**Two-axis welding positioner for robot cells**

**Who and why**
- Steel fabricators who weld heavy frames with a robot. They need a powered table that turns and tilts the work, so that every seam is welded lying flat.
- The robot's cabinet drives both axes and stops them through its two-channel safety circuit.

**Work and motion**
- Payload 2,000 kg. Its centre of gravity lies anywhere from the table's surface to 300 mm above it, and up to 150 mm off the table's axis.
- Work 2,000 mm across and 800 mm high turns freely at every tilt.
- Table at least 1,300 mm across. Users' fixtures take M16 screws and a 16 mm centring pin.
- Tilt at least 160° either way from level, at 15°/s or more.
- Table at least one full turn either way, at 18°/s or more.
- Repeats within ±0.5 mm at the table's rim.
- A power cut leaves the load held. Overtravel of the tilt ends at a solid stop.

**Site**
- Supply 400 V three-phase; 9 kW of motor power in all.
- Welding current of 500 A at 60 % duty returns through the machine without harming its bearings.
- Base within 2.2 × 1.4 m, on M20 floor anchors. Whole machine, table level, within 3.7 m long.
- Level table no higher than 1.2 m, for loading by crane.
- Total mass under 4.5 t, for the hall crane.
- Indoors, in a fenced cell, with spatter, grinding dust and fumes.

**Making and price**
- 40 a year, at a middle price.
- The maker is a plate fabricator. No welded frame of this size fits its milling machines; its large grinder takes one, but removes only 0.5 mm.

---

**What the load asks**

The payload sets almost everything, so I start with its levers. The tilt is worst with flat work, whose centre of gravity lies in the table's surface. The table is worst with its axis horizontal and the work 150 mm off centre: 2,000 × 9.81 × 0.15 = 2.9 kNm.

**One arm or a cradle**

A cradle held at both ends bends less. But column, bearing and leg take 1.1 m at the driven end, and a slim tail pillar about 0.6 m. With 2.0 m of work between them that makes 3.7 m before there is any gap for a torch, and the second pillar takes one side from the robot. A table tilting over its own stand is shorter, but at 160° the work would have to pass through the stand.

So I choose an L: a column, a horizontal tilt axis, a hanging leg, and a beam that carries the table. The table's axis crosses the tilt axis 1,730 mm from the column's face. The leg's front is then 1,313 mm from the table's axis, which leaves 313 mm beside the largest work. Over the table's edge the machine is 3,330 mm long.

The leg's lower corner sweeps a radius of √(1,040² + 385²) = 1,109 mm, and the base beams stand 125 mm above the floor. A tilt axis at 1,300 mm clears their inner edges, 335 mm off the centre, by 113 mm.

The table's surface hangs 411 mm below the tilt axis. Flat work is better nearer the axis and tall work lower, so the beam bolts on at three heights, 70 mm apart. At the middle one, the payload's moment is 2,000 × 9.81 × √(0.341² + 0.15²) = 7.3 kNm. The arm and table add about 6.6 kNm by my estimate, which gives 13.9 kNm, and I allow 1 kNm for friction. The lowest would need about 2 kNm more, so it is not for flat work at full load. Balancing the 6.6 kNm with steel 320 mm above the axis would take another 2,100 kg and break the mass limit. I fit four plates of about 45 kg and let the motor do the rest.

**Turning 15 kNm without play**

A worm slewing drive would be simple, but 0.1° of play, usual for that kind, is 1.5 mm at the table's rim. A cycloidal reducer has little play, yet the RV-320E is limited to 7.8 kNm, so it can't sit on the axis. I put it behind a 24-tooth pinion on a slewing ring of 149 teeth, module 6. The ring carries the overhang as well, and its 640 mm bore has room for cables and a stop.

A 7 kW motor gives 33.4 Nm at 2,000 rpm. Through 101:1 at 80 % and 6.21:1 at 96 % that is 16.1 kNm at 19°/s, against 14.9 kNm needed. The margin is thin and rests on estimates, but acceleration can draw on a peak of 35.4 kNm. The tooth force is 14.9 / 0.447 = 33 kN, so the ring's teeth are hardened and ground. The pinion is 42CrMo4, hobbed and induction hardened, and shrunk on its shaft with two keys for the peak. A spherical roller bearing carries the overhanging pinion; the reducer's own bearings still take about half the tooth force.

The table uses the same scheme at a smaller size: 2 kW, RV-80E, 18 teeth on 97. It gives 4.0 kNm at 22°/s against 2.9 kNm, which leaves 1.1 kNm for friction. The two motors use up the 9 kW.

Each drive sits in an eccentric bush, which is turned until the mesh has 0.08 mm of backlash at the ring's high point. That is 0.08 × 750 / 291 = 0.21 mm at the rim from the table's gear, and 0.15 mm from the tilt's.

Spring-applied brakes on the motors hold the load. The tilt's 44 Nm becomes 44 × 101 × 6.21 = 27.6 kNm at the arm, and the table's 12 Nm becomes 6.5 kNm.

**A stop beyond half a turn**

I give the tilt ±180°, so the underside can be brought fully up. A fixed stop can't allow that, because the two ends of travel overlap. A loose toggle on the tilt axis solves it. A lug on the leg takes the toggle along near either end, until it meets a horn on the ring's seat at ±190°. Two limit switches lose sight of the toggle's fan at ±183°, and each holds one channel of the stop circuit.

At the stop the drive's peak and about 5.5 kNm of weight give 41 kNm, or 41 / 0.21 = 195 kN on the lug. The moving arm's blow comes on top and must be worked out. Four M20 and a dowel fasten the lug, eight M10 the toggle's bush, all class 12.9. Friction holds only some 55 kN at the bush, which bears as much as the lug, so it needs a spigot.

**Frames that only a grinder can finish**

At 40 a year, patterns for castings this large don't pay. Base, column, leg and beam are welded mostly from S235 plate. With the table level, the payload's bending stresses the beam by under 15 MPa even where its floor is cut open, so there stiffness and flat seats matter more than strength. With the table's axis horizontal, the payload also twists it by 2,000 × 9.81 × 0.659 = 12.9 kNm, and the stress at the opening must still be worked out.

No frame can be milled after welding. Pad, column foot, leg front and beam flange therefore start 3 mm too thick and lose 2.5 mm on the mill while loose. They are welded on flat strongbacks, stress relieved, and ground by the last 0.5 mm. Column front, leg back, beam deck and faceplate are too large for that and are cut from bought ground plate. The bosses that carry the drives are turned, welded in, and then ground true to the ring seats.

The column is a box 830 mm wide with 15 mm sides and a 40 mm front. Its rear openings lie in line with the tilt ring's 30 fixed bolts, so a long key reaches them all. The sheet covers are 3 mm steel, laser-cut. Each gear guard parts in two halves that slide out sideways.

**Keeping 500 A out of the balls**

The faceplate is S355, 1,500 mm across and 29 mm thick, with 48 M16 holes and a 16 mm centre hole. Its twenty M12 screws are countersunk, which a drilling machine can do.

Below it a hub ring sits on laminate: a collared ring, a washer and twenty bushes. Twenty M12 at about 35 kN each would crush the laminate under their heads, so a steel ring spreads them: 700 kN on some 50,000 mm² is 14 MPa. The current leaves through a brass collector and four sprung 125 A brushes, which are changed from below through a hatch in the beam.

**Cables, assembly and service**

All leads start at a panel low on the column's back. Those for the table rise through the column, pass an acetal-lined bore in the tilt axis, and run down the leg into the beam. They are clamped in all three, and a free metre takes the half turn of twist. Hoses bring grease to both raceways and the tilt gear from nipples outside.

The base is anchored first, then the column is dowelled and bolted to it. The tilt drive goes in from behind; guard, toggle and cable tube follow. The leg is hoisted on with its ring, then the complete beam, the faceplate, the brushes, cables and counterweights. Bolts in the turning races are rechecked after 100 hours and then yearly, one by one, through a plugged hole.

**Check against the brief**

- Payload: table met, 4.0 against 2.9 kNm. Tilt met for flat work only at the highest beam setting, 16.1 against at most 6.1 + 6.6 + 1 = 13.7 kNm; not shown at the middle, 14.9 kNm, until friction and the arm's own moment are measured; missed at the lowest, about 16.9 kNm.
- Work 2,000 × 800 mm: met. Its farthest corner sweeps 1,131 mm with the beam at its highest, under an axis at 1,300 mm.
- Table size and fixtures: met, 1,500 mm, M16 and a 16 mm hole.
- Travel and speed: met, ±180° at 19°/s and ±360° at 22°/s.
- Repeatability ±0.5 mm: to be tested. Gear play takes 0.36 mm; ring run-out and the arm's flexing add to it and must be worked out first.
- Holding and stop: brakes met by calculation, 27.6 against 15.9 kNm and 6.5 against 2.9 kNm; the stop is to be tested, after its spigot and sum.
- Supply: met, 7 + 2 kW at 400 V. The cabinet's two-channel stop is to be tested.
- Welding return: 500 A at 60 % heats like 387 A, within the brushes' 4 × 125 A; even sharing and heating to be tested. The bearings aren't shown safe while metal dust can bridge the 5 mm laminate.
- Base and length: met, 1,930 × 1,190 mm and 3,330 mm, on ten M20 anchors.
- Loading height: met, 889 mm, or 1,029 mm with the beam at its highest.
- Spatter and dust: to be tested. The slewing rings have lip seals, but the covers have no gaskets, and the gear guards leave a gap of about 5 mm to the turning parts; gaskets and an insulating lip must be added first.
- Mass: estimated at about 3.8 t, to be weighed.
- Price: not costed.

Three weak spots stay open: the tilt's 7 % torque margin at the middle setting, the bolt checks, and a toggle that may keep a small set after a full hit and must then be inspected. The buyer must be asked about both inspections, and about flat work at the highest setting only.

design.py (build123d, millimetres) builds the pieces and their assembly, and ends with product, the parts list, where each made piece names the folder of its shop programs. Its other words: bodies: what moves as one, the first standing still; joins: how the copies of a body hold; joints: a tree, each at 0 in the pose drawn; stops: copies that meet at the end of a range; couples: gears, screws, belts and cables; followers: pushed along until they touch; cables: drawn only; order: each copy with the way it comes from, and how far; show: about six seconds of the product at work; stands: false if it is held, hung or bolted down; mounted: what a wall, door or bench holds; pushed: stays until it is moved on; carries: the load of its use; yearly: how many are made in a year; spec: the ratings, loads, sizes and flows of such a product; drives: what moves each axis; tools: tool points with their payload; tolerances: datums, sizes and fits that matter, by piece. Part 1 of 4:

FILE: design.py
"""Two-axis L-type welding positioner for 2000 kg: base, column, tilting L-arm and faceplate."""

from math import acos, asin, atan2, cos, degrees, hypot, pi, radians, sin, sqrt, tan
from types import SimpleNamespace as Sizes

from build123d import *


def circle_points(radius, count, start=0.0):
    return [(radius * cos(radians(start + 360 * k / count)), radius * sin(radians(start + 360 * k / count))) for k in range(count)]


def grid_points(xs, ys):
    return [(x, y) for x in xs for y in ys]


def corner_points(width, height):
    return grid_points((-width / 2, width / 2), (-height / 2, height / 2))


def rim_points(width, height):
    return [p for p in grid_points((-width / 2, 0, width / 2), (-height / 2, 0, height / 2)) if p != (0, 0)]


def shifted(points, by):
    return [(x + by[0], y + by[1]) for x, y in points]


def turned(points, angle):
    c, s = cos(radians(angle)), sin(radians(angle))
    return [(x * c - y * s, x * s + y * c) for x, y in points]


# ---------------------------------------------------------------- standards
PITCH = {3: 0.5, 4: 0.7, 6: 1.0, 8: 1.25, 10: 1.5, 12: 1.75, 16: 2.0, 20: 2.5}
TAP_DRILL = {3: 2.5, 4: 3.3, 6: 5.0, 8: 6.8, 10: 8.5, 12: 10.2, 16: 14.0, 20: 17.5}
CLEARANCE = {3: 3.2, 4: 4.5, 6: 6.6, 8: 9.0, 10: 11.0, 12: 13.5, 16: 17.5, 20: 22.0}
CAP_HEAD = {3: 5.5, 4: 7, 6: 10, 8: 13, 10: 16, 12: 18, 16: 24, 20: 30}  # ISO 4762
HEX_KEY = {3: 2.5, 4: 3, 6: 5, 8: 6, 10: 8, 12: 10, 16: 14, 20: 17}
SUNK_HEAD = {4: 9.0, 12: 26.9}  # ISO 10642
WASHER = {6: (6.4, 18, 1.6), 8: (8.4, 24, 2), 12: (13, 24, 2.5), 16: (17, 30, 3)}  # bore, outside, thickness: DIN 9021 on plastics, ISO 7089 from M12
LOCK_WASHER = (11, 0.7, 6.4)  # DIN 6798
CONE_WASHER = {8: (18, 2, 8.4), 12: (29, 3, 13)}  # DIN 6796, pressed flat: outside, thickness, bore
FINE_PITCH, PORT, SWITCH_D = 1.0, 10, 18  # grease ports M10x1, proximity switches M18x1
KEY_HOLE, KEY_HOLE_PITCH = 26, 1.5  # plugged holes through which the bolts of a turning race are retightened, one by one
STOCK, GRIND = 3, 0.5  # what comes off a seating face of rolled plate; the last of it, which is ground off
SHEET, LEAD_IN, INSET = 3, 1, 5  # cover sheet; chamfer on seats; land for a corner weld

# ---------------------------------------------------------------- axes
AXIS_HEIGHT, TABLE_X = 1300, 2580
TILT_POSE, TABLE_POSE = 38.6, -33.2
PAYLOAD, LOAD_HEIGHT, LOAD_OFFSET = 2000, 300, 150

# ---------------------------------------------------------------- base
FLOOR_L, FLOOR_W, FLOOR_T, FLOOR_CORNER = 1930, 1190, 25, 8
FLOOR_WINDOW, FLOOR_WINDOW_X, WINDOW_R = (570, 400), 1430, 50
ANCHOR_EDGE, ANCHOR_Y = 40, 550
ANCHORS = grid_points([ANCHOR_EDGE + k * (FLOOR_L - 2 * ANCHOR_EDGE) / 3 for k in range(4)], (-ANCHOR_Y, ANCHOR_Y)) + [(ANCHOR_EDGE, 0), (FLOOR_L - ANCHOR_EDGE, 0)]
PAD_X, PAD_L, PAD_W, PAD_T = 470, 800, 1040, 30 - STOCK
PAD_WINDOW = (500, 640)  # cable way through floor plate, pad and foot
PEDESTAL_L, PEDESTAL_W, PEDESTAL_H, PEDESTAL_T = PAD_L - 2 * INSET, PAD_W - 2 * INSET, 115, 20
NOTCH_W, NOTCH_H, NOTCH_R, SIDE_NOTCH_X = 115, 55, 15, -118
RAIL_W, RAIL_H, RAIL_WALL, RAIL_R, RAIL_Y = 120, 100, 10, 4, 395
RAIL_X, RAIL_L = PAD_X + PEDESTAL_L / 2, 1030
NOSE_ANGLE, NOSE_T = 36, 15
NOSE_RUN, NOSE_L = RAIL_H / tan(radians(NOSE_ANGLE)), RAIL_H / sin(radians(NOSE_ANGLE))
PAD_Z = FLOOR_T + PEDESTAL_H

# ---------------------------------------------------------------- column
FOOT_Z, FOOT_T, FOOT_BORE = PAD_Z + PAD_T, 40 - STOCK, (33, 21)
FOOT_BOLTS = grid_points((-340, -40, 260), (-477, 477))
FOOT_DOWELS, FOOT_SCREWS = [(-360, -250), (-360, 250)], [(0, -360), (0, 360)]
COLUMN_Z = FOOT_Z + FOOT_T
FACE_X, FRONT_T, FRONT_W, FRONT_TOP, FRONT_R = 850, 40, 940, 1790, 100
WALL_X = FACE_X - FRONT_T
COLUMN_W, SIDE_T, COLUMN_D, ROOF_D, KNEE_H, COLUMN_H = 830, 15, 655, 460, 820, 1512
INNER_W = COLUMN_W - 2 * SIDE_T
ROOF_Z, ROOF_T, BACK_T = COLUMN_Z + COLUMN_H, 20, 12
SHOULDER_ANGLE = degrees(atan2(COLUMN_D - ROOF_D, COLUMN_H - KNEE_H))
SHOULDER_L = hypot(COLUMN_D - ROOF_D, COLUMN_H - KNEE_H) - 5
BACK_X = WALL_X - COLUMN_D + INSET
HATCH = Sizes(size=(322, 282), r=10, screws=corner_points(298, 258), opening=(262, 222), at=(-326, 680))
LOW_HATCH = Sizes(size=(265, 165), r=15, screws=corner_points(225, 141), opening=(205, 105), at=(-308, 200))
TOP_HATCH = Sizes(size=(240, 380), r=30, screws=corner_points(205, 300), opening=(170, 300), at=(-228, 0))
# The openings in back and shoulder join at the knee, so that every bolt of the tilt ring's fixed race lies in line with them. Their covers hang on two keyholes
SERVICE = Sizes(size=(580, 520), r=15, screws=grid_points((-276, 276), (-220, 0, 220)), opening=(520, 460), at=(0, KNEE_H + SHEET - 260))
SHOULDER_HATCH = Sizes(size=(780, 700), r=15, screws=grid_points((-376, 376), (-300, 0, 300)), opening=(720, 640), at=(0, 351 - SHOULDER_L / 2))
KEYHOLE_D, KEYHOLE_DROP, COVER_GRIPS = 12, 14, [(-170, 0), (170, 0)]
OPENING_R = 20
NAMEPLATE, NAMEPLATE_T, NAMEPLATE_AT = 175, 1.5, (-272, 1286)
RIVETS, RIVET_D, RIVET_L = corner_points(155, 155), 3, 8
SIDE_PORT = (-188, 390)
LUG_L, LUG_H, LUG_T, LUG_CUT, LUG_EYE, LUG_EYE_H, LUG_Y = 165, 86, 20, 42, 45, 50, 390
STALK_D, STALK_H, STALK_AT = 22, 130, (-150, -300)
SHELF_Z, RIB_T, SHELF_WINDOW = 520, 15, (480, 560)
SHELF_L = WALL_X - BACK_X - BACK_T
COLUMN_RIB, COLUMN_RIB_Y = (140, 430, 30), 320  # foot, height, tip
GREASE_PORTS = [(-232, 680 - AXIS_HEIGHT), (-144, 682 - AXIS_HEIGHT)]

RACE_GAP, RACE_PORT_Z, RACE_RECESS = 0.1, 22, (26, 20)  # the recess sinks the tilt race bolts' heads; a ring's step is the offset of its two races
TILT_RING = Sizes(module=6, teeth=149, face=75, height=90, step=5, bore=640, race=760, ball=25, inner=circle_points(345, 30), outer=circle_points(415, 30), port=18, seat_t=10, spigot=10, seat_d=750, seat_bore=590)
TABLE_RING = Sizes(module=6, teeth=97, face=50, height=70, step=10, bore=374, race=468, ball=20, inner=circle_points(205, 20), outer=circle_points(265, 20, 6), port=9, seat_t=25, spigot=5, seat_d=476, seat_bore=290)
for ring in (TILT_RING, TABLE_RING):
    ring.rim = ring.module * (ring.teeth / 2 - 1.25) - 1  # radius of the geared race beside its teeth
RING_DOWELS, SEAT_DOWEL, RACE_TAP = circle_points(415, 2, 90), (0, 345), 45
SEAT_SCREWS = circle_points(306, 4, 45)
TILT_KEY_HOLE, TABLE_KEY_HOLE = turned(TILT_RING.outer, 45)[0], turned(TABLE_RING.outer, 144)[0]
RACE_HOSE = turned([(270, 0)], TILT_RING.port)[0]  # way for the hose to the tilt raceway
TILT_GUARD = Sizes(r=467, lobe=105, depth=95, tabs=(36, 144, 216, 324))
TABLE_GUARD = Sizes(r=310, lobe=80, depth=95, tabs=(45, 135, 225, 315))
TAB_L, TAB_W = 45, 40
SEAM, STRAP_T, STRAP_LAP, STRAP_EDGE, SEAM_SCREW_Z = 0.1, 5, 30, 5, 20  # each guard parts in two halves at 90 and 270 degrees
NOZZLE_ANGLE, NOZZLE_X, GEAR_NIPPLE_ANGLE = 24, 38, 70
NIPPLE_STUD, FITTING_STUD, NOZZLE_STUD, FITTING_L = 5.5, 6, 8, 20
BACKLASH, HOB_TIP = 0.04, 0.2  # off the thickness of each tooth: the eccentrics set 0.08 a mesh at the ring's high point; the hob's tip radius in modules

# ---------------------------------------------------------------- drives: z = 0 on the face of a boss behind the carrying plate, the pinion toward +z
DECK_T = 20
TILT = Sizes(
    ring=TILT_RING, teeth=24, plate=FRONT_T, boss_t=25, down=-90, hub_z=59, pinion=(80, 155), recess=(92, 12), hub_d=98, stem=70, shrink=0.05, key=(20, 12, 80), key_depth=7.5,
    bearing=(80, 140, 40), spigot=164, floor=18, housing_d=328, neck=94, flange=(230, 22), out_z=-60, out_d=245, out_pilot=100, out_bolt=(16, 45), out_bolts=circle_points(92, 12),
    case_d=325, case_z=(-66, -100, -130, -185), pilot=(284, 15), body_d=262, bolt=12, bolt_r=152, long=180, short=80, adapter=(28, 282, 35), ratio=101,
    motor=180, motor_flange=18, motor_pilot=114.3, motor_bolt=(12, 35), motor_r=100, shaft=(35, 79), motor_l=(235, 290, 330), sleeve=(52, 30), draw_bolt=(12, 80), gear_z=-85,
    torque=33.4, overload=2.2, rpm=2000, reducer_peak=7840, port=11.25)
TABLE = Sizes(
    ring=TABLE_RING, teeth=18, plate=DECK_T, boss_t=18, down=180, hub_z=39, pinion=(70, 123), recess=(68, 12), hub_d=74, stem=50, shrink=0.04, key=(14, 9, 70), key_depth=5.5,
    bearing=(60, 110, 34), spigot=130, floor=14, housing_d=232, neck=72, flange=(150, 16), out_z=-43, out_d=160, out_pilot=70, out_bolt=(10, 30), out_bolts=circle_points(61, 12),
    case_d=222, case_z=(-47, -70, -92, -127), pilot=(190, 12), body_d=172, bolt=8, bolt_r=103, long=130, short=60, adapter=(22, 190, 25), ratio=101,
    motor=130, motor_flange=12, motor_pilot=110, motor_bolt=(8, 25), motor_r=72.5, shaft=(22, 55), motor_l=(135, 180, 212), sleeve=(36, 22), draw_bolt=(8, 50), gear_z=-65,
    torque=9.55, overload=3, rpm=2000, reducer_peak=1960, port=101.25)
PILOT_H, PLAY, CORD, GROOVE = 5, 0.02, 3, (4, 2.3)  # O-ring groove: width, depth
ECCENTRIC = Sizes(wall=8, collar=10, play=0.06, pin=6, pins=(45, 135, 225, 315), screw=6)  # the collar stands clear of the plate, for a pin spanner
BOSS_WALL, BOSS_ROOM = 8, 1.5  # round the eccentric; a side in the plate's cut hole
for d in (TILT, TABLE):
    d.centres = d.ring.module * (d.ring.teeth + d.teeth) / 2
    d.stage = d.ring.teeth / d.teeth
    d.bolts = circle_points(d.bolt_r, 16)
    d.short_bolts, d.long_bolts = d.bolts[::4], [p for k, p in enumerate(d.bolts) if k % 4]
    d.throw = (CLEARANCE[d.bolt] - d.bolt) / 2  # of the eccentric: the play of the drive's bolts
    d.wall = d.boss_t + d.plate
    d.seat_bore, d.nose = d.spigot + 2 * ECCENTRIC.wall, d.wall + ECCENTRIC.collar
    d.boss_neck = d.seat_bore + 2 * BOSS_WALL
    d.seat_at = turned([(d.centres, d.throw)], d.down)[0]
    d.motor_bolts = circle_points(d.motor_r, 4, 45)
    d.bearing_z = d.hub_z - d.bearing[2]
    d.washer_z = d.pinion[1] - d.recess[1]
    d.key_z = d.washer_z - 0.5 - d.key[2] / 2
    d.head_z = d.case_z[2] - d.adapter[0]
    d.cavity_z = d.case_z[3] - 4
    d.motor_z = d.cavity_z - d.adapter[2]
    d.port_z = (d.head_z + d.cavity_z) / 2
    d.tap_depth = 2 * d.bolt + 2
    d.groove_r = d.out_pilot / 2 + 8
END_WASHER_T, KEYWAY_R, KEYWAY_RUN_OUT, CORNER_R = 11, 0.5, 20, 1.2
BEARING_FLOAT = 1  # the reducer locates the shaft, so the outer ring stays clear of the housing's lip
REDUCER_EFFICIENCY, GEAR_EFFICIENCY = 0.8, 0.96

# ---------------------------------------------------------------- leg: heights from the tilt axis, with the arm upright
LEG_X, LEG_BACK_T = FACE_X + TILT_RING.seat_t + TILT_RING.height - GRIND, 30
RACE_SEAT_R, LEG_BORE = 460, 126  # the ground face under the geared race, which two dowels locate, and the hole round the cable tube
LEG_IN = LEG_X + LEG_BACK_T
LEG_TOP, LEG_BOTTOM, LEG_BACK_W, DISC_R = 525, -1040, 770, 475
LEG_W, LEG_D, LEG_TOP_D, LEG_KNEE, STEP_D = 730, 260, 130, -55, 6
LEG_INNER_W = LEG_W - 2 * SIDE_T
LEG_FRONT_W, LEG_FRONT_T = 750, 30 - STOCK
CAP_L, CAP_W, CAP_T, EYEBOLTS = 160, 750, 20, [(100, -235), (100, 235)]
SLOPE = degrees(atan2(LEG_D + STEP_D - LEG_TOP_D, LEG_TOP - LEG_KNEE))
SLOPE_L = hypot(LEG_D + STEP_D - LEG_TOP_D, LEG_TOP - LEG_KNEE)
COVER_GAP, COVER_ROWS, COVER_Y = 2, (15, SLOPE_L / 2, SLOPE_L - 15), (LEG_W - SIDE_T) / 2
COVER_SCREWS = grid_points(COVER_ROWS, (-COVER_Y, COVER_Y)) + [(COVER_ROWS[0], 0)]
COVER_RAIL = (30, 12, 3)  # width, thickness, gap to the end plate
RAIL_SCREW = (COVER_ROWS[0] - COVER_RAIL[2] - COVER_RAIL[0] / 2, 0)
HANDLE_D, HANDLE_SPAN, HANDLE_H, HANDLE_R, HANDLE_AT = 10, 138, 42, 20, (270, 210)
GUSSET, GUSSET_T, GUSSET_Z = (180, 80, 10), 12, 120  # length on the side, length on the back, tip
LEG_RIBS, LEG_RIB_T, LEG_RIB_WINDOW = (-110, -590), 12, (140, 200)  # the upper rib closes the leg's box and carries its twist to the back plate
SLOT_W, SLOT_TOP, SLOT_BOTTOM = 120, -280, -860
WEIGHT, WEIGHT_COUNT, WEIGHT_Z, WEIGHT_BOLTS = (670, 300, 30), 4, 320, [(-200, -30), (200, -30)]
WEIGHT_SLOT = (180, 40)  # over the stop lug's bolts

# ---------------------------------------------------------------- tilt stop, inside the slewing ring
# A toggle hangs on the tilt axis. Near either end of travel a lug on the leg takes it along: its fan leaves both limit switches
# and stays off them, and then its finger meets a horn of the tilt seat. Swung back, it hangs plumb again.
TILT_RANGE, TILT_LIMIT, TILT_STOP = 180, 183, 190
STOP_LUG, STOP_LUG_R = (100, 60), 210  # width, depth; radius of its middle
STOP_FOOT, STOP_FOOT_H, STOP_BOLTS = 180, 60, grid_points((-70, -30, 30, 70), (0,))  # the bolts of lug and bush are class 12.9
STOP_TAP, STOP_REAM = 40, 24
TOGGLE = Sizes(t=20, bore=160, play=0.3, hub=108, root=8, fan=170, tip=290, lead=32, screws=[(105, -45), (105, 45)])  # lead: the angle between finger and lug as they touch
TOGGLE_BUSH = Sizes(flange=(184, 4), length=25, cap=4, screws=circle_points(68, 8, 22.5))  # the finger is a wedge, so the bush bears as much as the lug
FAN_ANGLE, TOGGLE_SWING = TOGGLE.lead + TILT_LIMIT - 180, TOGGLE.lead + TILT_STOP - 180
HORN_R, STOP_LUG_H = 250, LEG_X + GRIND - FACE_X - TOGGLE_BUSH.flange[1]

# ---------------------------------------------------------------- beam
FLANGE_X = LEG_IN + LEG_D + LEG_FRONT_T
FLANGE_W, FLANGE_H, FLANGE_T, FLANGE_R, BOLT_PITCH = 750, 520, 30 - STOCK, 10, 235
FLANGE_BOLTS = [(x * BOLT_PITCH, y * BOLT_PITCH) for x, y in grid_points((-1.5, -0.5, 0.5, 1.5), (-1, 0, 1)) if y or abs(x) > 1]
FLANGE_DOWELS, BEAM_WINDOW = [(-230, 0), (230, 0)], (300, 220)
BEAM_Z, BEAM_STEPS = -770, (0, 70, 140)
BEAM_X, BEAM_W, BEAM_H, DECK_W, BEAM_T = FLANGE_X + FLANGE_T, 620, 410, 650, 12
BEAM_L = TABLE_X - BEAM_X  # to the table axis
DECK_Z, BEAM_FLOOR_Z = BEAM_Z + BEAM_H / 2, BEAM_Z - BEAM_H / 2
WEB_H = BEAM_H - DECK_T - BEAM_T
DECK_CUT, DECK_BORE, DECK_EYE = 130, 440, (1734 - TABLE_X, 0)
NOSE_FLAT, BEND_R = BEAM_W / 2 * tan(radians(22.5)), 20  # the beam ends in half an octagon
BEAM_RIBS, BEAM_HATCH_X = (-830, -170), -465  # from the table axis
BRUSH_HATCH = Sizes(size=(300, 440), r=15, screws=corner_points(272, 412), opening=(240, 380), at=(0, 0))
END_PORT_Z = WEB_H - 90  # grease port for the table's raceway

# ---------------------------------------------------------------- table
PLATE_D, PLATE_T, CENTRE_HOLE = 1500, 30 - 2 * GRIND, 16
PLATE_BOLTS = circle_points(265, 20)
PLATE_DOWELS = circle_points(297, 2, 90)
ROWS = grid_points((440, 512, 628, 698), (-142, 142)) + [(490, 396), (396, 490)]
FIXTURE_HOLES = [p for a in (0, 90, 180, 270) for p in turned(ROWS, a)] + [p for a in (90, 180) for p in turned(grid_points((534, 606), (-152, 152)), a)]
COLLECTOR_SCREWS = corner_points(36, 424)
HUB_D, HUB_BORE, HUB_T = 630, TABLE_RING.race + 2 * RACE_GAP, 25
HUB_DOWELS, HUB_DOWEL, HUB_DOWEL_IN = circle_points(265, 2, 13), (12, 40), 20  # its length in the race
INSULATOR = Sizes(d=580, t=5, bore=448, collar=7.5, play=0.1, hole=17.5)  # its collar centres the hub on the geared race
INSULATING_WASHER, WASHER_PLATE = (564, 484, 3), (560, 494, 8)  # outside, bore, thickness
BUSH = Sizes(d=17.3, bore=12.5, length=INSULATING_WASHER[2] + TABLE_RING.height - TABLE_RING.step + INSULATOR.t - 0.2)
DOWEL_BUSH = Sizes(d=19.9, seat=20, bore=HUB_DOWEL[0], length=INSULATOR.t + HUB_DOWEL_IN + 4)
RING_Z = DECK_Z + TABLE_RING.seat_t
HUB_Z = RING_Z + TABLE_RING.height + INSULATOR.t
WASHER_PLATE_Z = RING_Z + TABLE_RING.step - INSULATING_WASHER[2] - WASHER_PLATE[2]
PLATE_Z = HUB_Z + HUB_T

# ---------------------------------------------------------------- welding return, switches and wiring
COLLECTOR_D, COLLECTOR_BORE, COLLECTOR_T = 460, 90, 10 - GRIND
BRUSH_PLATE, BRUSH_PLATE_T, BRUSH_PLATE_SCREWS, LUG_WINDOW = (190, 350, 20), 12, corner_points(30, 320), (36, 124, 10)
BRUSHES, BRUSH_D, BRUSH_L = corner_points(106, 106), 30, 40
HOLDER = Sizes(d=45, h=110, bore=BRUSH_D + 0.2, guide=70, room=31, thread=40, pitch=1.5, tail=32, nut=(46, 5), vent=(6, 20))  # guide: length of the close bore
BRUSH_CAP = Sizes(d=46, depth=12, floor=4, hole=18, relief=4)
LINK, LINK_SCREWS, PIGTAIL_SCREWS = (40, 190, 10), [(0, -80), (0, 80)], corner_points(20, 90)
BRUSH_PLATE_Z, SPRING_Z = DECK_Z - BRUSH_PLATE_T, DECK_Z - HOLDER.tail
LINK_Z = BRUSH_PLATE_Z - LINK[2]
SPRING = Sizes(wire=1.6, outer=27, coils=12, free=180, fitted=PLATE_Z - COLLECTOR_T - BRUSH_L - SPRING_Z)  # 21 N on a new brush, 15 N on one worn by 20
RETURN_LUG = Sizes(hole=13, palm=(26, 5), offset=30, barrel=(22, 40))
PIGTAIL_LUG = Sizes(hole=8.4, palm=(16, 3), offset=18, barrel=(10, 22))
DOG_D, DOG_L, DOG_THREAD, DOG_STUD, DOG_BAR = 20, 60, 6, 9, 5  # the cross hole takes a tommy bar
SWITCH_GAP, SWITCH_L, TABLE_SWITCH = 3, 90, (0, 125)
TILT_SWITCHES = [(0, STOP_LUG_R), (0, -120), (0, -155)]  # home, which sees the stop lug; the limit's two channels, which see the toggle's fan
TILT_SWITCH_GAP = 1.5  # with the toggle on the bush's flange; its end play adds to it
TUBE = Sizes(d=110, bore=90, length=180, flange=(150, 10), screws=circle_points(66, 4, 45))
CABLE_WAYS = {"return": (-25, 22), "power": (-3, 14), "encoder": (13, 9), "earth": (25, 5), "switch": (34, 5)}  # place in the clamp, diameter
CLAMP, CLAMP_SCREWS = (110, 17, 20), [(-45, 0), (45, 0)]  # length, height, width
CLAMP_SQUEEZE = 0.04  # of a cable's diameter, by each jaw
BAR, BOND_SCREW = (40, 10), (170, 0)
COLUMN_CLAMP_X, LEG_CLAMP, BEAM_CLAMP = 450, (1110, -390), (TABLE_X - 680, BEAM_Z + 10)
PANEL = Sizes(size=(580, 220), r=15, screws=rim_points(552, 192), opening=(520, 160), at=(0, 140))
SOCKETS = {"return": (-215, -35), "table power": (-150, -35), "table encoder": (-90, -35), "tilt power": (-30, -35), "tilt encoder": (30, -35), "signal": (90, -35)}
SOCKET_D, SOCKET_PITCH, SOCKET_DEPTH, EARTH_STUD = 25, 1.5, 30, (-180, 40)
BOARD, BOARD_AT, BOARD_HOLES, STANDOFF_D, STANDOFF_L = (110, 60, 1.6), (185, 30), corner_points(100, 50), 4.2, 12
BOARD_PLUGS, HEADER_H = [(-33, 15), (-11, 15), (11, 15), (33, 15), (-30, -15)], 8  # four switches, then the supply and outputs
BATTERY, BATTERY_AT, BATTERY_SCREWS = (70, 40, 22), (-30, 35), [(-43, 0), (43, 0)]

XMIN, YMIN, ZMIN = (Align.MIN, Align.CENTER), (Align.CENTER, Align.MIN), (Align.CENTER, Align.CENTER, Align.MIN)
ZMAX = (Align.CENTER, Align.CENTER, Align.MAX)


# ================================================================ features
def holes(points, diameter):
    """Through holes along z; a tapped one is drawn at its major diameter."""
    with Locations(*points):
        Hole(diameter / 2)


def blind_taps(face, points, size, depth):
    with Locations(face), Locations(*points):
        Hole(size / 2, depth)
        Hole(TAP_DRILL[size] / 2, depth + 2 * PITCH[size])


def blind_holes(face, points, diameter, depth):
    with Locations(face), Locations(*points):
        Hole(diameter / 2, depth)


def top(z):
    return Plane.XY.offset(z)


def underside(z=0):
    """Looks down; a point (x, y) on it lies at (x, -y)."""
    return Plane((0, 0, z), x_dir=(1, 0, 0), z_dir=(0, 0, -1))


def half_section(points):
    """An outline of (radius, z) points, to be revolved about z."""
    with BuildSketch(Plane.XZ) as section:
        with BuildLine():
            Polyline(*points, close=True)
        make_face()
    return section.sketch


def outline(points):
    with BuildSketch() as sketch:
        with BuildLine():
            Polyline(*points, close=True)
        make_face()
    return sketch.sketch


def root_fillet(module, teeth):
    """What the hob's tip leaves at the foot of a tooth, as radii and angles from the tooth's middle."""
    pitch, tip, slope = module * teeth / 2, HOB_TIP * module, tan(radians(20))
    depth = 1.25 * module - tip
    land = (pi * module / 2 + BACKLASH) / 2 - depth * slope - tip / cos(radians(20))
    points = []
    for roll in (0, 0.05, 0.12, 0.22, 0.35, 0.5, 0.7):
        u = roll * depth / slope
        reach = 1 + tip / hypot(depth, u)
        x, y = pitch - depth * reach, u * reach
        points.append((hypot(x, y), pi / teeth - atan2(y, x) + (u - land) / pitch))
    return points


def gear_outline(module, teeth):
    """Involute teeth of 20 degrees, 2.25 modules deep, one of them on +x. The flanks of a large ring are arcs."""
    pitch = module * teeth / 2
    base, tip, root = pitch * cos(radians(20)), pitch + module, pitch - 1.25 * module
    involute = lambda r: tan(acos(base / r)) - acos(base / r)
    on_flank = lambda r: (r, (pi * module / 2 - BACKLASH) / 2 / pitch + involute(pitch) - involute(r))
    if base > root:
        flank = root_fillet(module, teeth) + [on_flank(pitch + k * module / 4) for k in range(-1, 5)]
    else:
        flank = [on_flank(r) for r in (root, pitch, tip)]
    at = lambda r, a: Vector(r * cos(a), r * sin(a))
    foot, land, edges = flank[0][1], flank[-1][1], []
    for k in range(teeth):
        mid, gap = 2 * pi * k / teeth, pi / teeth
        for side in (-1, 1):
            points = [at(r, mid + side * a) for r, a in flank]
            edges.append(Edge.make_spline(points) if base > root else Edge.make_three_point_arc(*points))
        edges.append(Edge.make_three_point_arc(at(tip, mid - land), at(tip, mid), at(tip, mid + land)))
        edges.append(Edge.make_three_point_arc(at(root, mid + foot), at(root, mid + gap), at(root, mid + 2 * gap - foot)))
    return Face(Wire(edges))


# ================================================================ base
def make_floor_plate():
    with BuildPart() as plate:
        with BuildSketch() as sketch:
            Rectangle(FLOOR_L, FLOOR_W, align=XMIN)
            chamfer(sketch.vertices(), FLOOR_CORNER)
            with Locations((FLOOR_WINDOW_X, 0)):
                RectangleRounded(*FLOOR_WINDOW, WINDOW_R, mode=Mode.SUBTRACT)
            with Locations((PAD_X, 0)):
                RectangleRounded(*PAD_WINDOW, WINDOW_R, mode=Mode.SUBTRACT)
        extrude(amount=FLOOR_T)
        holes(ANCHORS, CLEARANCE[20])  # for M20 floor anchors
    return plate.part


def pedestal_wall(length, notch_x):
    with BuildPart() as wall:
        with BuildSketch():
            Rectangle(length, PEDESTAL_H, align=YMIN)
            with Locations((notch_x, 0)):
                RectangleRounded(NOTCH_W, 2 * NOTCH_H, NOTCH_R, mode=Mode.SUBTRACT)
        extrude(amount=PEDESTAL_T)
    return wall.part


def make_pedestal_side():
    return pedestal_wall(PEDESTAL_L, SIDE_NOTCH_X)


def make_pedestal_end():
    return pedestal_wall(PEDESTAL_W - 2 * PEDESTAL_T, 0)


def make_pad():
    with BuildPart() as pad:
        with BuildSketch():
            Rectangle(PAD_L, PAD_W)
            RectangleRounded(*PAD_WINDOW, WINDOW_R, mode=Mode.SUBTRACT)
        extrude(amount=PAD_T)
        holes(FOOT_BOLTS, 20)
        holes(FOOT_DOWELS, 16)
    return pad.part


def make_base_beam():
    with BuildPart() as beam:
        with BuildSketch(Plane.YZ):
            RectangleRounded(RAIL_W, RAIL_H, RAIL_R)
            Rectangle(RAIL_W - 2 * RAIL_WALL, RAIL_H - 2 * RAIL_WALL, mode=Mode.SUBTRACT)
        extrude(amount=RAIL_L)
        split(bisect_by=Plane((RAIL_L, 0, -RAIL_H / 2), z_dir=(sin(radians(NOSE_ANGLE)), 0, cos(radians(NOSE_ANGLE)))), keep=Keep.BOTTOM)
    return beam.part


def make_base_nose():
    """Flat bar on the sloping end of a base beam: flush with its top, upright at the toe."""
    slant = tan(radians(NOSE_ANGLE))
    with BuildPart() as nose:
        with BuildSketch(Plane.XZ):
            Polygon((0, 0), (NOSE_L, 0), (NOSE_L - NOSE_T * slant, NOSE_T), (NOSE_T / slant, NOSE_T), align=None)
        extrude(amount=RAIL_W / 2, both=True)
    return nose.part


# ================================================================ column
def make_column_foot():
    with BuildPart() as foot:
        with BuildSketch():
            Rectangle(PAD_L, PAD_W)
            RectangleRounded(*PAD_WINDOW, WINDOW_R, mode=Mode.SUBTRACT)
        extrude(amount=FOOT_T)
        with Locations(top(FOOT_T)), Locations(*FOOT_BOLTS):
            CounterBoreHole(CLEARANCE[20] / 2, FOOT_BORE[0] / 2, FOOT_BORE[1])
        holes(FOOT_DOWELS, 16)
        holes(FOOT_SCREWS, CLEARANCE[6])  # clamping holes
    return foot.part


def tab_points(guard, down):
    """The guard's tab screws on a plate on which its lobe points at the angle down."""
    return [turned([(guard.r + TAB_L / 2, 0)], down + a)[0] for a in guard.tabs]


def mirrored(points):
    return [(x, -y) for x, y in points]


def boss_hole(d):
    holes([d.seat_at], d.boss_neck + 2 * BOSS_ROOM)


def make_column_front():
    """Origin on the tilt axis, at the rear face."""
    with BuildPart() as front:
        with BuildSketch() as sketch:
            with Locations((0, COLUMN_Z - AXIS_HEIGHT)):
                Rectangle(FRONT_W, FRONT_TOP - COLUMN_Z, align=YMIN)
            fillet(sketch.vertices().group_by(Axis.Y)[-1], FRONT_R)
            Circle(TUBE.d / 2 + 1, mode=Mode.SUBTRACT)
        extrude(amount=FRONT_T)
        boss_hole(TILT)
        holes(TILT_RING.inner, CLEARANCE[16])
        holes([SEAT_DOWEL], 16)
        holes([TILT_KEY_HOLE], KEY_HOLE)
        holes(TILT_SWITCHES, SWITCH_D)
        holes(GREASE_PORTS, PORT)
        holes([RACE_HOSE], 12)
        blind_taps(top(FRONT_T), tab_points(TILT_GUARD, TILT.down), 8, 16)
        blind_taps(top(FRONT_T), TOGGLE_BUSH.screws, 10, 20)
        blind_taps(underside(), TUBE.screws, 6, 14)
    return front.part


def seat_section(ring):
    spigot, high = (ring.bore - 0.1) / 2, ring.seat_t + ring.spigot
    return [(ring.seat_bore / 2, 0), (ring.seat_d / 2, 0), (ring.seat_d / 2, ring.seat_t), (spigot, ring.seat_t), (spigot, high - LEAD_IN), (spigot - LEAD_IN, high), (ring.seat_bore / 2, high)]


def toggle_flank(swing, near, far):
    """Two points on the flank of the toggle's finger, swung from +x; the stop lug's side lies flat on it."""
    return turned([(near, -STOP_LUG[0] / 2), (far, -STOP_LUG[0] / 2)], TOGGLE.lead + swing)


def make_tilt_seat():
    """Two horns in its bore stop the toggle."""
    near, far = HORN_R - 50, TILT_RING.bore / 2
    horn = toggle_flank(TOGGLE_SWING, near, far) + [(0, far), (0, near)]
    with BuildPart() as seat:
        revolve(half_section(seat_section(TILT_RING)), Axis.Z)
        with BuildSketch():
            Polygon(*turned(horn, -90), align=None)
            mirror(about=Plane.YZ)
            Circle(TILT_RING.seat_bore / 2 + 5, mode=Mode.INTERSECT)
            Circle(HORN_R, mode=Mode.SUBTRACT)
        extrude(amount=TILT_RING.seat_t + TILT_RING.spigot, dir=(0, 0, 1))
        holes(TILT_RING.inner, CLEARANCE[16])
        holes([SEAT_DOWEL], 16)
        holes(SEAT_SCREWS, CLEARANCE[6])  # clamping holes
    return seat.part


def hatch_opening(hatch):
    with Locations(hatch.at):
        RectangleRounded(*hatch.opening, OPENING_R, mode=Mode.SUBTRACT)


def knee_notch(hatch, toward):
    """A hatch's opening, run out through the plate's upper (1) or lower (-1) edge."""
    with Locations((hatch.at[0], hatch.at[1] + toward * hatch.opening[1] / 2)):
        RectangleRounded(hatch.opening[0], 2 * hatch.opening[1], OPENING_R, mode=Mode.SUBTRACT)


def hatch_screws(*hatches):
    return [p for hatch in hatches for p in shifted(hatch.screws, hatch.at)]


def make_column_side():
    """Origin at the front lower corner. The far side is the same piece"""
    with BuildPart() as side:
        with BuildSketch():
            Polygon((0, 0), (0, COLUMN_H), (-ROOF_D, COLUMN_H), (-COLUMN_D, KNEE_H), (-COLUMN_D, 0), align=None)
            hatch_opening(HATCH)
            hatch_opening(LOW_HATCH)
        extrude(amount=SIDE_T)
        holes(hatch_screws(HATCH, LOW_HATCH), 6)
        holes([SIDE_PORT], PORT)
        blind_holes(top(SIDE_T), shifted(RIVETS, NAMEPLATE_AT), RIVET_D, RIVET_L)
    return side.part


def make_column_back():
    with BuildPart() as back:
        with BuildSketch():
            Rectangle(INNER_W, KNEE_H, align=YMIN)
            knee_notch(SERVICE, 1)
            hatch_opening(PANEL)
        extrude(amount=BACK_T)
        holes(hatch_screws(SERVICE, PANEL), 6)
    return back.part


def make_column_shoulder():
    with BuildPart() as shoulder:
        with BuildSketch():
            Rectangle(INNER_W, SHOULDER_L)
            knee_notch(SHOULDER_HATCH, -1)
        extrude(amount=BACK_T)
        holes(hatch_screws(SHOULDER_HATCH), 6)
    return shoulder.part


def make_column_roof():
    with BuildPart() as roof:
        with BuildSketch():
            Rectangle(ROOF_D, COLUMN_W - 2 * INSET, align=(Align.MAX, Align.CENTER))
            hatch_opening(TOP_HATCH)
        extrude(amount=ROOF_T)
        holes(hatch_screws(TOP_HATCH), 6)
        holes([STALK_AT], 12)
    return roof.part


def framed_plate(size, window, thickness):
    with BuildPart() as plate:
        with BuildSketch():
            Rectangle(*size)
            RectangleRounded(*window, 2 * OPENING_R, mode=Mode.SUBTRACT)
        extrude(amount=thickness)
    return plate.part


def make_column_shelf():
    return framed_plate((SHELF_L, INNER_W), SHELF_WINDOW, RIB_T)


def gusset_plate(foot, height, tip, thickness):
    with BuildPart() as gusset:
        extrude(outline([(0, 0), (foot, 0), (foot, tip), (tip, height), (0, height)]), amount=thickness)
    return gusset.part


def make_column_rib():
    return gusset_plate(*COLUMN_RIB, RIB_T)


def make_lifting_lug():
    with BuildPart() as lug:
        with BuildSketch() as sketch:
            Rectangle(LUG_L, LUG_H, align=YMIN)
            chamfer(sketch.vertices().group_by(Axis.Y)[-1], LUG_CUT)
            with Locations((0, LUG_EYE_H)):
                Circle(LUG_EYE / 2, mode=Mode.SUBTRACT)
        extrude(amount=LUG_T)
    return lug.part


def clamp_bar(length, screws):
    with BuildPart() as bar:
        Box(length, *BAR, align=ZMAX)
        holes(screws, 6)
    return bar.part


def make_column_clamp_bar():
    return clamp_bar(INNER_W, CLAMP_SCREWS + [BOND_SCREW])


def stud_section(size, length, pitch=None):
    """A threaded end below z = 0, with its relief."""
    pitch = pitch or PITCH[size]
    relief, core = 2 * pitch, size / 2 - 0.75 * pitch
    return [(0, -length), (core, -length), (size / 2, size / 2 - core - length), (size / 2, -relief), (core, -relief), (core, 0)]


STALK_SECTION = stud_section(12, 18) + [(STALK_D / 2, 0), (STALK_D / 2, STALK_H - 5), (STALK_D / 2 - 5, STALK_H), (0, STALK_H)]


def make_lamp_stalk():
    with BuildPart() as stalk:
        revolve(half_section(STALK_SECTION), Axis.Z)
    return stalk.part


# ================================================================ covers and guards
def hatch_cover(hatch):
    with BuildPart() as cover:
        with BuildSketch():
            RectangleRounded(*hatch.size, hatch.r)
        extrude(amount=SHEET)
        holes(hatch.screws, CLEARANCE[6])
    return cover.part


def make_side_hatch():
    return hatch_cover(HATCH)


def make_low_hatch():
    return hatch_cover(LOW_HATCH)


def make_top_hatch():
    return hatch_cover(TOP_HATCH)


def make_brush_hatch():
    return hatch_cover(BRUSH_HATCH)


def hung_cover(hatch):
    """Its two top screws are only slackened: it hangs on them until it is lifted off by its handles."""
    hangers = sorted(hatch.screws, key=lambda p: p[1])[-2:]
    with BuildPart() as cover:
        add(hatch_cover(hatch))
        with BuildSketch(), Locations(*hangers):
            Rectangle(CLEARANCE[6], KEYHOLE_DROP, align=(Align.CENTER, Align.MAX))
        extrude(amount=SHEET, mode=Mode.SUBTRACT)
        holes(shifted(hangers, (0, -KEYHOLE_DROP)), KEYHOLE_D)
    return cover.part


def make_service_cover():
    return hung_cover(SERVICE)


def make_shoulder_cover():
    return hung_cover(SHOULDER_HATCH)


def make_nameplate():
    with BuildPart() as plate:
        with BuildSketch():
            RectangleRounded(NAMEPLATE, NAMEPLATE, 8)
        extrude(amount=NAMEPLATE_T)
        holes(RIVETS, RIVET_D + 0.4)
    return plate.part


def guard_gap(guard):
    """Half the angle that the band leaves open for the pinion, which lies on +x."""
    return degrees(asin((guard.lobe - SHEET - 2) / guard.r))


def lobe_leg(guard, d):
    return d.centres - sqrt(guard.r**2 - (guard.lobe - SHEET) ** 2)


def radial(radius, angle, z):
    """A place on a cylinder about z, looking outward."""
    return Rot(0, 0, angle) * Location(Plane((radius, 0, z), x_dir=(0, 1, 0), z_dir=(1, 0, 0)))


for g in (TILT_GUARD, TABLE_GUARD):
    lap = degrees(STRAP_LAP / g.r)
    g.half = Sizes(r=g.r, t=SHEET, start=90 + SEAM, end=270 - SEAM, low=0, width=g.depth)
    g.wing = Sizes(r=g.r, t=SHEET, start=guard_gap(g), end=90 - SEAM, low=0, width=g.depth)
    g.strap = Sizes(r=g.r - SHEET, t=STRAP_T, start=90 - lap, end=90 + lap, low=STRAP_EDGE, width=g.depth - 2 * STRAP_EDGE)
    g.seam_screws = [radial(g.r, 90 - lap / 2, z) for z in (SEAM_SCREW_Z, g.depth - SEAM_SCREW_Z)]
NOZZLE = radial(TILT_GUARD.r, NOZZLE_ANGLE, TILT_GUARD.depth - NOZZLE_X)  # each on a wing that is fitted turned over
GEAR_NIPPLE = radial(TABLE_GUARD.r, GEAR_NIPPLE_ANGLE, TABLE_GUARD.depth - TABLE_RING.seat_t - TABLE_RING.step - TABLE_RING.face / 2)


def rolled_strip(arc):
    with BuildPart() as strip:
        with BuildSketch(Plane.XZ.rotated((0, 0, arc.start))), Locations((arc.r, arc.low)):
            Rectangle(arc.t, arc.width, align=(Align.MAX, Align.MIN))
        revolve(axis=Axis.Z, revolution_arc=arc.end - arc.start)
    return strip.part


def guard_wing(guard, nozzle=None):
    """From the lobe to the seam, where two flush screws hold it to a strap of the other half."""
    with BuildPart() as wing:
        add(rolled_strip(guard.wing))
        with Locations(*guard.seam_screws):
            CounterSinkHole(CLEARANCE[4] / 2, SUNK_HEAD[4] / 2, 2 * SHEET, counter_sink_angle=90)
        if nozzle:
            with Locations(nozzle):
                Hole(PORT / 2, 2 * SHEET)
    return wing.part


def guard_strap(guard):
    with BuildPart() as strap:
        add(rolled_strip(guard.strap))
        with Locations(*guard.seam_screws):
            Hole(4 / 2, 2 * (SHEET + STRAP_T))
    return strap.part


def make_tilt_guard():
    return rolled_strip(TILT_GUARD.half)


def make_table_guard():
    return rolled_strip(TABLE_GUARD.half)


def make_tilt_wing():
    return guard_wing(TILT_GUARD)


def make_nozzle_wing():
    return guard_wing(TILT_GUARD, NOZZLE)


def make_table_wing():
    return guard_wing(TABLE_GUARD)


def make_nipple_wing():
    return guard_wing(TABLE_GUARD, GEAR_NIPPLE)


def make_tilt_strap():
    return guard_strap(TILT_GUARD)


def make_table_strap():
    return guard_strap(TABLE_GUARD)


def guard_lobe(guard, d):
    with BuildPart() as lobe:
        with BuildSketch():
            SlotCenterPoint((-guard.r / 2, 0), (0, 0), 2 * guard.lobe)
            SlotCenterPoint((-guard.r / 2, 0), (0, 0), 2 * (guard.lobe - SHEET), mode=Mode.SUBTRACT)
            split(bisect_by=Plane.YZ.offset(-lobe_leg(guard, d)))
        extrude(amount=guard.depth)
    return lobe.part


def make_tilt_lobe():
    return guard_lobe(TILT_GUARD, TILT)


def make_table_lobe():
    return guard_lobe(TABLE_GUARD, TABLE)


def lobe_lid(guard, d):
    """Closes the lobe over the pinion, flush with its rim."""
    with BuildPart() as lid:
        with BuildSketch():
            SlotCenterPoint((-guard.r / 2, 0), (0, 0), 2 * (guard.lobe - SHEET))
            with Locations((-d.centres, 0)):
                Circle(guard.r, mode=Mode.SUBTRACT)
        extrude(amount=SHEET)
    return lid.part


def make_tilt_lid():
    return lobe_lid(TILT_GUARD, TILT)


def make_table_lid():
    return lobe_lid(TABLE_GUARD, TABLE)


def make_guard_tab():
    with BuildPart() as tab:
        with BuildSketch() as sketch:
            Rectangle(TAB_L, TAB_W)
            fillet(sketch.vertices().group_by(Axis.X)[-1], 4)
        extrude(amount=SHEET)
        holes([(0, 0)], CLEARANCE[8])
    return tab.part


def make_arm_cover():
    """Origin at the top of the leg's slope, x down the slope."""
    with BuildPart() as cover:
        with BuildSketch(), Locations((COVER_GAP, 0)):
            RectangleRounded(SLOPE_L - 2 * COVER_GAP, LEG_W, 3, align=XMIN)
        extrude(amount=SHEET)
        holes(COVER_SCREWS, CLEARANCE[6])
    return cover.part


def make_handle():
    with BuildPart() as handle:
        with BuildLine(Plane.XZ) as path:
            FilletPolyline((-HANDLE_SPAN / 2, 0), (-HANDLE_SPAN / 2, HANDLE_H), (HANDLE_SPAN / 2, HANDLE_H), (HANDLE_SPAN / 2, 0), radius=HANDLE_R)
        with BuildSketch(), Locations((-HANDLE_SPAN / 2, 0)):
            Circle(HANDLE_D / 2)
        sweep(path=path.wire())
    return handle.part


# ================================================================ leg
def make_leg_back():
    """Origin on the tilt axis, at the face toward the column."""
    with BuildPart() as back:
        with BuildSketch():
            with Locations((0, LEG_BOTTOM)):
                Rectangle(LEG_BACK_W, LEG_TOP - LEG_BOTTOM, align=YMIN)
            Circle(DISC_R)
            Circle(LEG_BORE / 2, mode=Mode.SUBTRACT)
        extrude(amount=LEG_BACK_T)
        Cylinder(RACE_SEAT_R, GRIND, align=ZMIN, mode=Mode.SUBTRACT)
        holes(TILT_RING.outer, 16)
        holes(RING_DOWELS + [(0, STOP_LUG_R)], 16)
        holes(shifted(WEIGHT_BOLTS, (0, WEIGHT_Z)), 20)
        holes(shifted(STOP_BOLTS, (0, STOP_LUG_R)), CLEARANCE[20])
    return back.part


SLOPE_EDGE = Plane((LEG_TOP_D, LEG_TOP, SIDE_T / 2), x_dir=(sin(radians(SLOPE)), -cos(radians(SLOPE)), 0), z_dir=(cos(radians(SLOPE)), sin(radians(SLOPE)), 0))


def make_leg_side():
    with BuildPart() as side:
        knee = [(LEG_D, LEG_KNEE), (LEG_D + STEP_D, LEG_KNEE)]
        extrude(outline([(0, LEG_BOTTOM), (LEG_D, LEG_BOTTOM), *knee, (LEG_TOP_D, LEG_TOP), (0, LEG_TOP)]), amount=SIDE_T)
        blind_taps(SLOPE_EDGE, [(s, 0) for s in COVER_ROWS], 6, 12)
    return side.part


LEG_FRONT_BOLTS = [p for step in BEAM_STEPS for p in shifted(FLANGE_BOLTS, (0, BEAM_Z + step))]
LEG_FRONT_DOWELS = [p for step in BEAM_STEPS for p in shifted(FLANGE_DOWELS, (0, BEAM_Z + step))]


def make_leg_front():
    with BuildPart() as front:
        with BuildSketch():
            with Locations((0, LEG_BOTTOM)):
                Rectangle(LEG_FRONT_W, LEG_KNEE - LEG_BOTTOM, align=YMIN)
            with Locations((0, (SLOT_TOP + SLOT_BOTTOM) / 2)):
                SlotOverall(SLOT_TOP - SLOT_BOTTOM, SLOT_W, rotation=90, mode=Mode.SUBTRACT)
        extrude(amount=LEG_FRONT_T)
        holes(LEG_FRONT_BOLTS, 16)
        holes(LEG_FRONT_DOWELS, 16)
    return front.part


def make_leg_cap():
    with BuildPart() as cap:
        Box(CAP_L, CAP_W, CAP_T, align=(Align.MIN, Align.CENTER, Align.MIN))
        holes(EYEBOLTS, 20)
    return cap.part


def make_leg_bottom():
    with BuildPart() as bottom:
        Box(LEG_D, LEG_INNER_W, LEG_RIB_T, align=ZMIN)
    return bottom.part


def make_leg_rib():
    return framed_plate((LEG_D, LEG_INNER_W), LEG_RIB_WINDOW, LEG_RIB_T)


def make_leg_gusset():
    return gusset_plate(*GUSSET, GUSSET_T)


def make_cover_rail():
    with BuildPart() as rail:
        Box(COVER_RAIL[0], LEG_INNER_W, COVER_RAIL[1], align=ZMAX)
        holes([RAIL_SCREW], 6)
    return rail.part


def make_leg_clamp_bar():
    return clamp_bar(LEG_INNER_W, CLAMP_SCREWS)


def make_counterweight():
    with BuildPart() as weight:
        with BuildSketch():
            RectangleRounded(*WEIGHT[:2], 20)
            with Locations((0, STOP_LUG_R - WEIGHT_Z)):
                SlotOverall(*WEIGHT_SLOT, mode=Mode.SUBTRACT)
        extrude(amount=WEIGHT[2])
        holes(WEIGHT_BOLTS, CLEARANCE[20])
    return weight.part


# ================================================================ tilt stop
def flat_ring(outside, bore, thickness, screws=(), hole=0):
    with BuildPart() as ring:
        with BuildSketch():
            Circle(outside / 2)
            Circle(bore / 2, mode=Mode.SUBTRACT)
        extrude(amount=thickness)
        if screws:
            holes(screws, hole)
    return ring.part


def make_stop_lug():
    """Its foot is bolted to the leg's back with z = 0."""
    with BuildPart() as lug:
        Box(STOP_FOOT, STOP_LUG[1], STOP_FOOT_H, align=ZMAX)
        Box(*STOP_LUG, STOP_LUG_H, align=ZMAX)
        blind_taps(top(0), STOP_BOLTS, 20, STOP_TAP)
        blind_holes(top(0), [(0, 0)], 16, STOP_REAM)
    return lug.part

def make_stop_toggle():
    """Hub, fan and finger, which points to +x."""
    fan = turned([(2 * TOGGLE.fan, 0)], FAN_ANGLE)
    flank = toggle_flank(0, TOGGLE.hub + 20, TOGGLE.tip + 30)
    with BuildPart() as toggle:
        for corners, radius in (([(0, 0), *mirrored(fan), *fan], TOGGLE.fan), (mirrored(flank) + flank[::-1], TOGGLE.tip)):
            with BuildSketch():
                Polygon(*corners, align=None)
                Circle(radius, mode=Mode.INTERSECT)
            extrude(amount=TOGGLE.t, dir=(0, 0, 1))
        Cylinder(TOGGLE.hub, TOGGLE.t, align=ZMIN)
        at_hub, _, at_finger, *_ = toggle.edges().filter_by(Axis.Z).group_by(Axis.X)
        fillet(at_hub + at_finger, TOGGLE.root)
        Hole(TOGGLE.bore / 2)
        holes(TOGGLE.screws, CLEARANCE[6])  # clamping holes
    return toggle.part


JOURNAL_R, BUSH_BORE_R = (TOGGLE.bore - TOGGLE.play) / 2, TUBE.d / 2 + 1
TOGGLE_BUSH_OUTSIDE = [(TOGGLE_BUSH.flange[0] / 2, 0), (TOGGLE_BUSH.flange[0] / 2, TOGGLE_BUSH.flange[1]), (JOURNAL_R, TOGGLE_BUSH.flange[1]),
                       (JOURNAL_R, TOGGLE_BUSH.length - LEAD_IN), (JOURNAL_R - LEAD_IN, TOGGLE_BUSH.length)]
TOGGLE_BUSH_INSIDE = [(BUSH_BORE_R, TOGGLE_BUSH.length), (BUSH_BORE_R, LEAD_IN), (BUSH_BORE_R + LEAD_IN, 0)]


def make_toggle_bush():
    with BuildPart() as bush:
        revolve(half_section(TOGGLE_BUSH_OUTSIDE + TOGGLE_BUSH_INSIDE), Axis.Z)
        holes(TOGGLE_BUSH.screws, CLEARANCE[10])
    return bush.part


def make_toggle_cap():
    return flat_ring(TOGGLE_BUSH.flange[0], 2 * BUSH_BORE_R, TOGGLE_BUSH.cap, TOGGLE_BUSH.screws, CLEARANCE[10])


# ================================================================ beam
def make_beam_flange():
    with BuildPart() as flange:
        with BuildSketch():
            RectangleRounded(FLANGE_W, FLANGE_H, FLANGE_R)
            RectangleRounded(*BEAM_WINDOW, 2 * OPENING_R, mode=Mode.SUBTRACT)
        extrude(amount=FLANGE_T)
        holes(FLANGE_BOLTS, CLEARANCE[16])
        holes(FLANGE_DOWELS, 16)
    return flange.part


def beam_plan(width, cut):
    """From the flange to the cut corners beyond the table axis."""
    w = width / 2
    return outline([(-BEAM_L, -w), (w - cut, -w), (w, cut - w), (w, w - cut), (w - cut, w), (-BEAM_L, w)])


def make_beam_deck():
    """Origin on the table axis."""
    with BuildPart() as deck:
        with BuildSketch():
            add(beam_plan(DECK_W, DECK_CUT))
            Circle(DECK_BORE / 2, mode=Mode.SUBTRACT)
        extrude(amount=DECK_T)
        boss_hole(TABLE)
        holes([TABLE_KEY_HOLE], KEY_HOLE)
        holes(tab_points(TABLE_GUARD, TABLE.down), 8)
        holes([DECK_EYE], 16)  # for a lifting eye, which is taken out after assembly
    return deck.part


def make_beam_floor():
    with BuildPart() as floor:
        with BuildSketch():
            add(beam_plan(BEAM_W, BEAM_W / 2 - NOSE_FLAT))
            with Locations((BEAM_HATCH_X, 0)):
                RectangleRounded(*SERVICE.opening, OPENING_R, mode=Mode.SUBTRACT)
            hatch_opening(BRUSH_HATCH)
        extrude(amount=BEAM_T)
        holes(shifted(SERVICE.screws, (BEAM_HATCH_X, 0)) + BRUSH_HATCH.screws, 6)
    return floor.part


def make_beam_web():
    with BuildPart() as web:
        Box(BEAM_L + END_FLAT, WEB_H, BEAM_T, align=(Align.MIN, Align.MIN, Align.MIN))
    return web.part


END_IN = BEAM_W / 2 - BEAM_T  # from the table axis to the inside of the end wall
END_FLAT = END_IN * tan(radians(22.5))
END_PORT = radial(BEAM_W / 2, 0, END_PORT_Z)


def make_beam_end():
    """One plate, bent twice; origin on the table axis."""
    with BuildPart() as end:
        with BuildSketch():
            with BuildLine() as wall:
                FilletPolyline((END_FLAT, -END_IN), (END_IN, -END_FLAT), (END_IN, END_FLAT), (END_FLAT, END_IN), radius=BEND_R)
                offset(wall.line, amount=BEAM_T, side=Side.RIGHT)
            make_face()
        extrude(amount=WEB_H)
        with Locations(END_PORT):
            Hole(PORT / 2, 2 * BEAM_T)
    return end.part


def make_beam_rib():
    return framed_plate((2 * END_IN, WEB_H), BEAM_WINDOW, BEAM_T)


def make_beam_clamp_bar():
    return clamp_bar(2 * END_IN, CLAMP_SCREWS + [BOND_SCREW])


def make_table_seat():
    with BuildPart() as seat:
        revolve(half_section(seat_section(TABLE_RING)), Axis.Z)
        holes(TABLE_RING.inner, 16)
        holes(BRUSH_PLATE_SCREWS, 8)
    return seat.part


# ================================================================ table
def make_faceplate():
    with BuildPart() as plate:
        Cylinder(PLATE_D / 2, PLATE_T, align=ZMIN)
        with Locations(top(PLATE_T)), Locations(*PLATE_BOLTS):
            CounterSinkHole(CLEARANCE[12] / 2, SUNK_HEAD[12] / 2 + 1, counter_sink_angle=90)
        holes(FIXTURE_HOLES, 16)  # M16 for the fixture
        holes(PLATE_DOWELS, 16)
        holes([(0, 0)], CENTRE_HOLE)  # H7, centres the fixture
        holes(COLLECTOR_SCREWS, 10)
    return plate.part


def make_hub():
    with BuildPart() as hub:
        add(flat_ring(HUB_D, HUB_BORE, HUB_T))
        holes(PLATE_BOLTS + TABLE_RING.outer, 12)
        holes(PLATE_DOWELS, 16)
        holes(HUB_DOWELS, HUB_DOWEL[0])
    return hub.part


COLLAR_R = (HUB_BORE - INSULATOR.play) / 2


def make_insulating_ring():
    """Its collar enters the geared race below and the hub above."""
    low, high, bore = -INSULATOR.collar, INSULATOR.t + INSULATOR.collar, INSULATOR.bore / 2
    with BuildPart() as ring:
        revolve(half_section([(bore, low), (COLLAR_R - LEAD_IN, low), (COLLAR_R, low + LEAD_IN), (COLLAR_R, 0), (INSULATOR.d / 2, 0), (INSULATOR.d / 2, INSULATOR.t),
                              (COLLAR_R, INSULATOR.t), (COLLAR_R, high - LEAD_IN), (COLLAR_R - LEAD_IN, high), (bore, high)]), Axis.Z)
        holes(TABLE_RING.outer, INSULATOR.hole)
        holes(HUB_DOWELS, DOWEL_BUSH.seat + 0.5)
    return ring.part


def make_insulating_washer():
    return flat_ring(*INSULATING_WASHER, TABLE_RING.outer, INSULATOR.hole)


def make_washer_plate():
    """Spreads the twenty hub bolts over the whole insulating washer: 14 MPa at 35 kN each."""
    return flat_ring(*WASHER_PLATE, TABLE_RING.outer, CLEARANCE[12])


def sleeve_outside(bush):
    return [(bush.d / 2, 0), (bush.d / 2, bush.length - 0.5), (bush.d / 2 - 0.5, bush.length)]


def sleeve(bush):
    with BuildPart() as tube:
        revolve(half_section(sleeve_outside(bush) + [(bush.bore / 2, bush.length), (bush.bore / 2, 0)]), Axis.Z)
    return tube.part


def make_insulating_bush():
    return sleeve(BUSH)


def make_dowel_bush():
    return sleeve(DOWEL_BUSH)


def make_collector():
    """Runs on the brushes with z = 0."""
    with BuildPart() as ring:
        with BuildSketch():
            Circle(COLLECTOR_D / 2)
            Circle(COLLECTOR_BORE / 2, mode=Mode.SUBTRACT)
        extrude(amount=COLLECTOR_T)
        holes(COLLECTOR_SCREWS, CLEARANCE[10])
        holes([TABLE_SWITCH], DOG_THREAD)
    return ring.part


def make_brush_plate():
    """Screwed up under the table seat. It carries holders and link; no contact is clamped through it."""
    with BuildPart() as plate:
        with BuildSketch():
            RectangleRounded(*BRUSH_PLATE)
            RectangleRounded(*LUG_WINDOW, mode=Mode.SUBTRACT)
        extrude(amount=BRUSH_PLATE_T)
        holes(BRUSH_PLATE_SCREWS, CLEARANCE[8])
        holes(BRUSHES, HOLDER.thread + 0.5)
        holes(LINK_SCREWS, 6)
        holes([TABLE_SWITCH], SWITCH_D)
    return plate.part


HOLDER_OUTSIDE = stud_section(HOLDER.thread, HOLDER.tail, HOLDER.pitch)[1:] + [(HOLDER.d / 2, 0), (HOLDER.d / 2, HOLDER.h - 0.5), (HOLDER.d / 2 - 0.5, HOLDER.h)]
HOLDER_INSIDE = [(HOLDER.bore / 2, HOLDER.h), (HOLDER.bore / 2, HOLDER.h - HOLDER.guide), (HOLDER.room / 2, HOLDER.h - HOLDER.guide - 2), (HOLDER.room / 2, -HOLDER.tail)]
HOLDER_VENT = radial(HOLDER.d / 2, 0, HOLDER.vent[1])


def make_brush_holder():
    """A guide tube: the brush is drawn out downward. The cross hole sheds dust and takes a tommy bar."""
    with BuildPart() as holder:
        revolve(half_section(HOLDER_OUTSIDE + HOLDER_INSIDE), Axis.Z)
        with Locations(HOLDER_VENT):
            Hole(HOLDER.vent[0] / 2)
    return holder.part


CAP_RELIEF_R = HOLDER.thread / 2 + 0.3
CAP_OUTSIDE = [(BRUSH_CAP.d / 2 - LEAD_IN, -BRUSH_CAP.floor), (BRUSH_CAP.d / 2, LEAD_IN - BRUSH_CAP.floor), (BRUSH_CAP.d / 2, BRUSH_CAP.depth)]
CAP_INSIDE = [(HOLDER.thread / 2, BRUSH_CAP.depth), (HOLDER.thread / 2, BRUSH_CAP.relief), (CAP_RELIEF_R, BRUSH_CAP.relief), (CAP_RELIEF_R, 0), (BRUSH_CAP.hole / 2, 0),
              (BRUSH_CAP.hole / 2, LEAD_IN - BRUSH_CAP.floor), (BRUSH_CAP.hole / 2 + LEAD_IN, -BRUSH_CAP.floor)]


def make_brush_cap():
    """Knurled, and insulating, so that the spring carries no current. Seats the spring on z = 0; cap and spring stay on the pigtail when the brush is drawn."""
    with BuildPart() as cap:
        revolve(half_section(CAP_OUTSIDE + CAP_INSIDE), Axis.Z)
    return cap.part


def make_brush_spring():
    with BuildPart() as spring:
        Cylinder(SPRING.outer / 2, SPRING.fitted, align=ZMIN)
        Hole(SPRING.outer / 2 - SPRING.wire)
    return spring.part


def make_brush_link():
    """Copper bar: the four pigtails and the return cable are bolted to its underside, metal to metal."""
    with BuildPart() as link:
        Box(*LINK, align=ZMIN)
        holes([(0, 0)], CLEARANCE[12])
        holes(PIGTAIL_SCREWS, 8)
        holes(LINK_SCREWS, CLEARANCE[6])
    return link.part


DOG_SECTION = stud_section(DOG_THREAD, DOG_STUD) + [(DOG_D / 2, 0), (DOG_D / 2, DOG_L - LEAD_IN), (DOG_D / 2 - LEAD_IN, DOG_L), (0, DOG_L)]
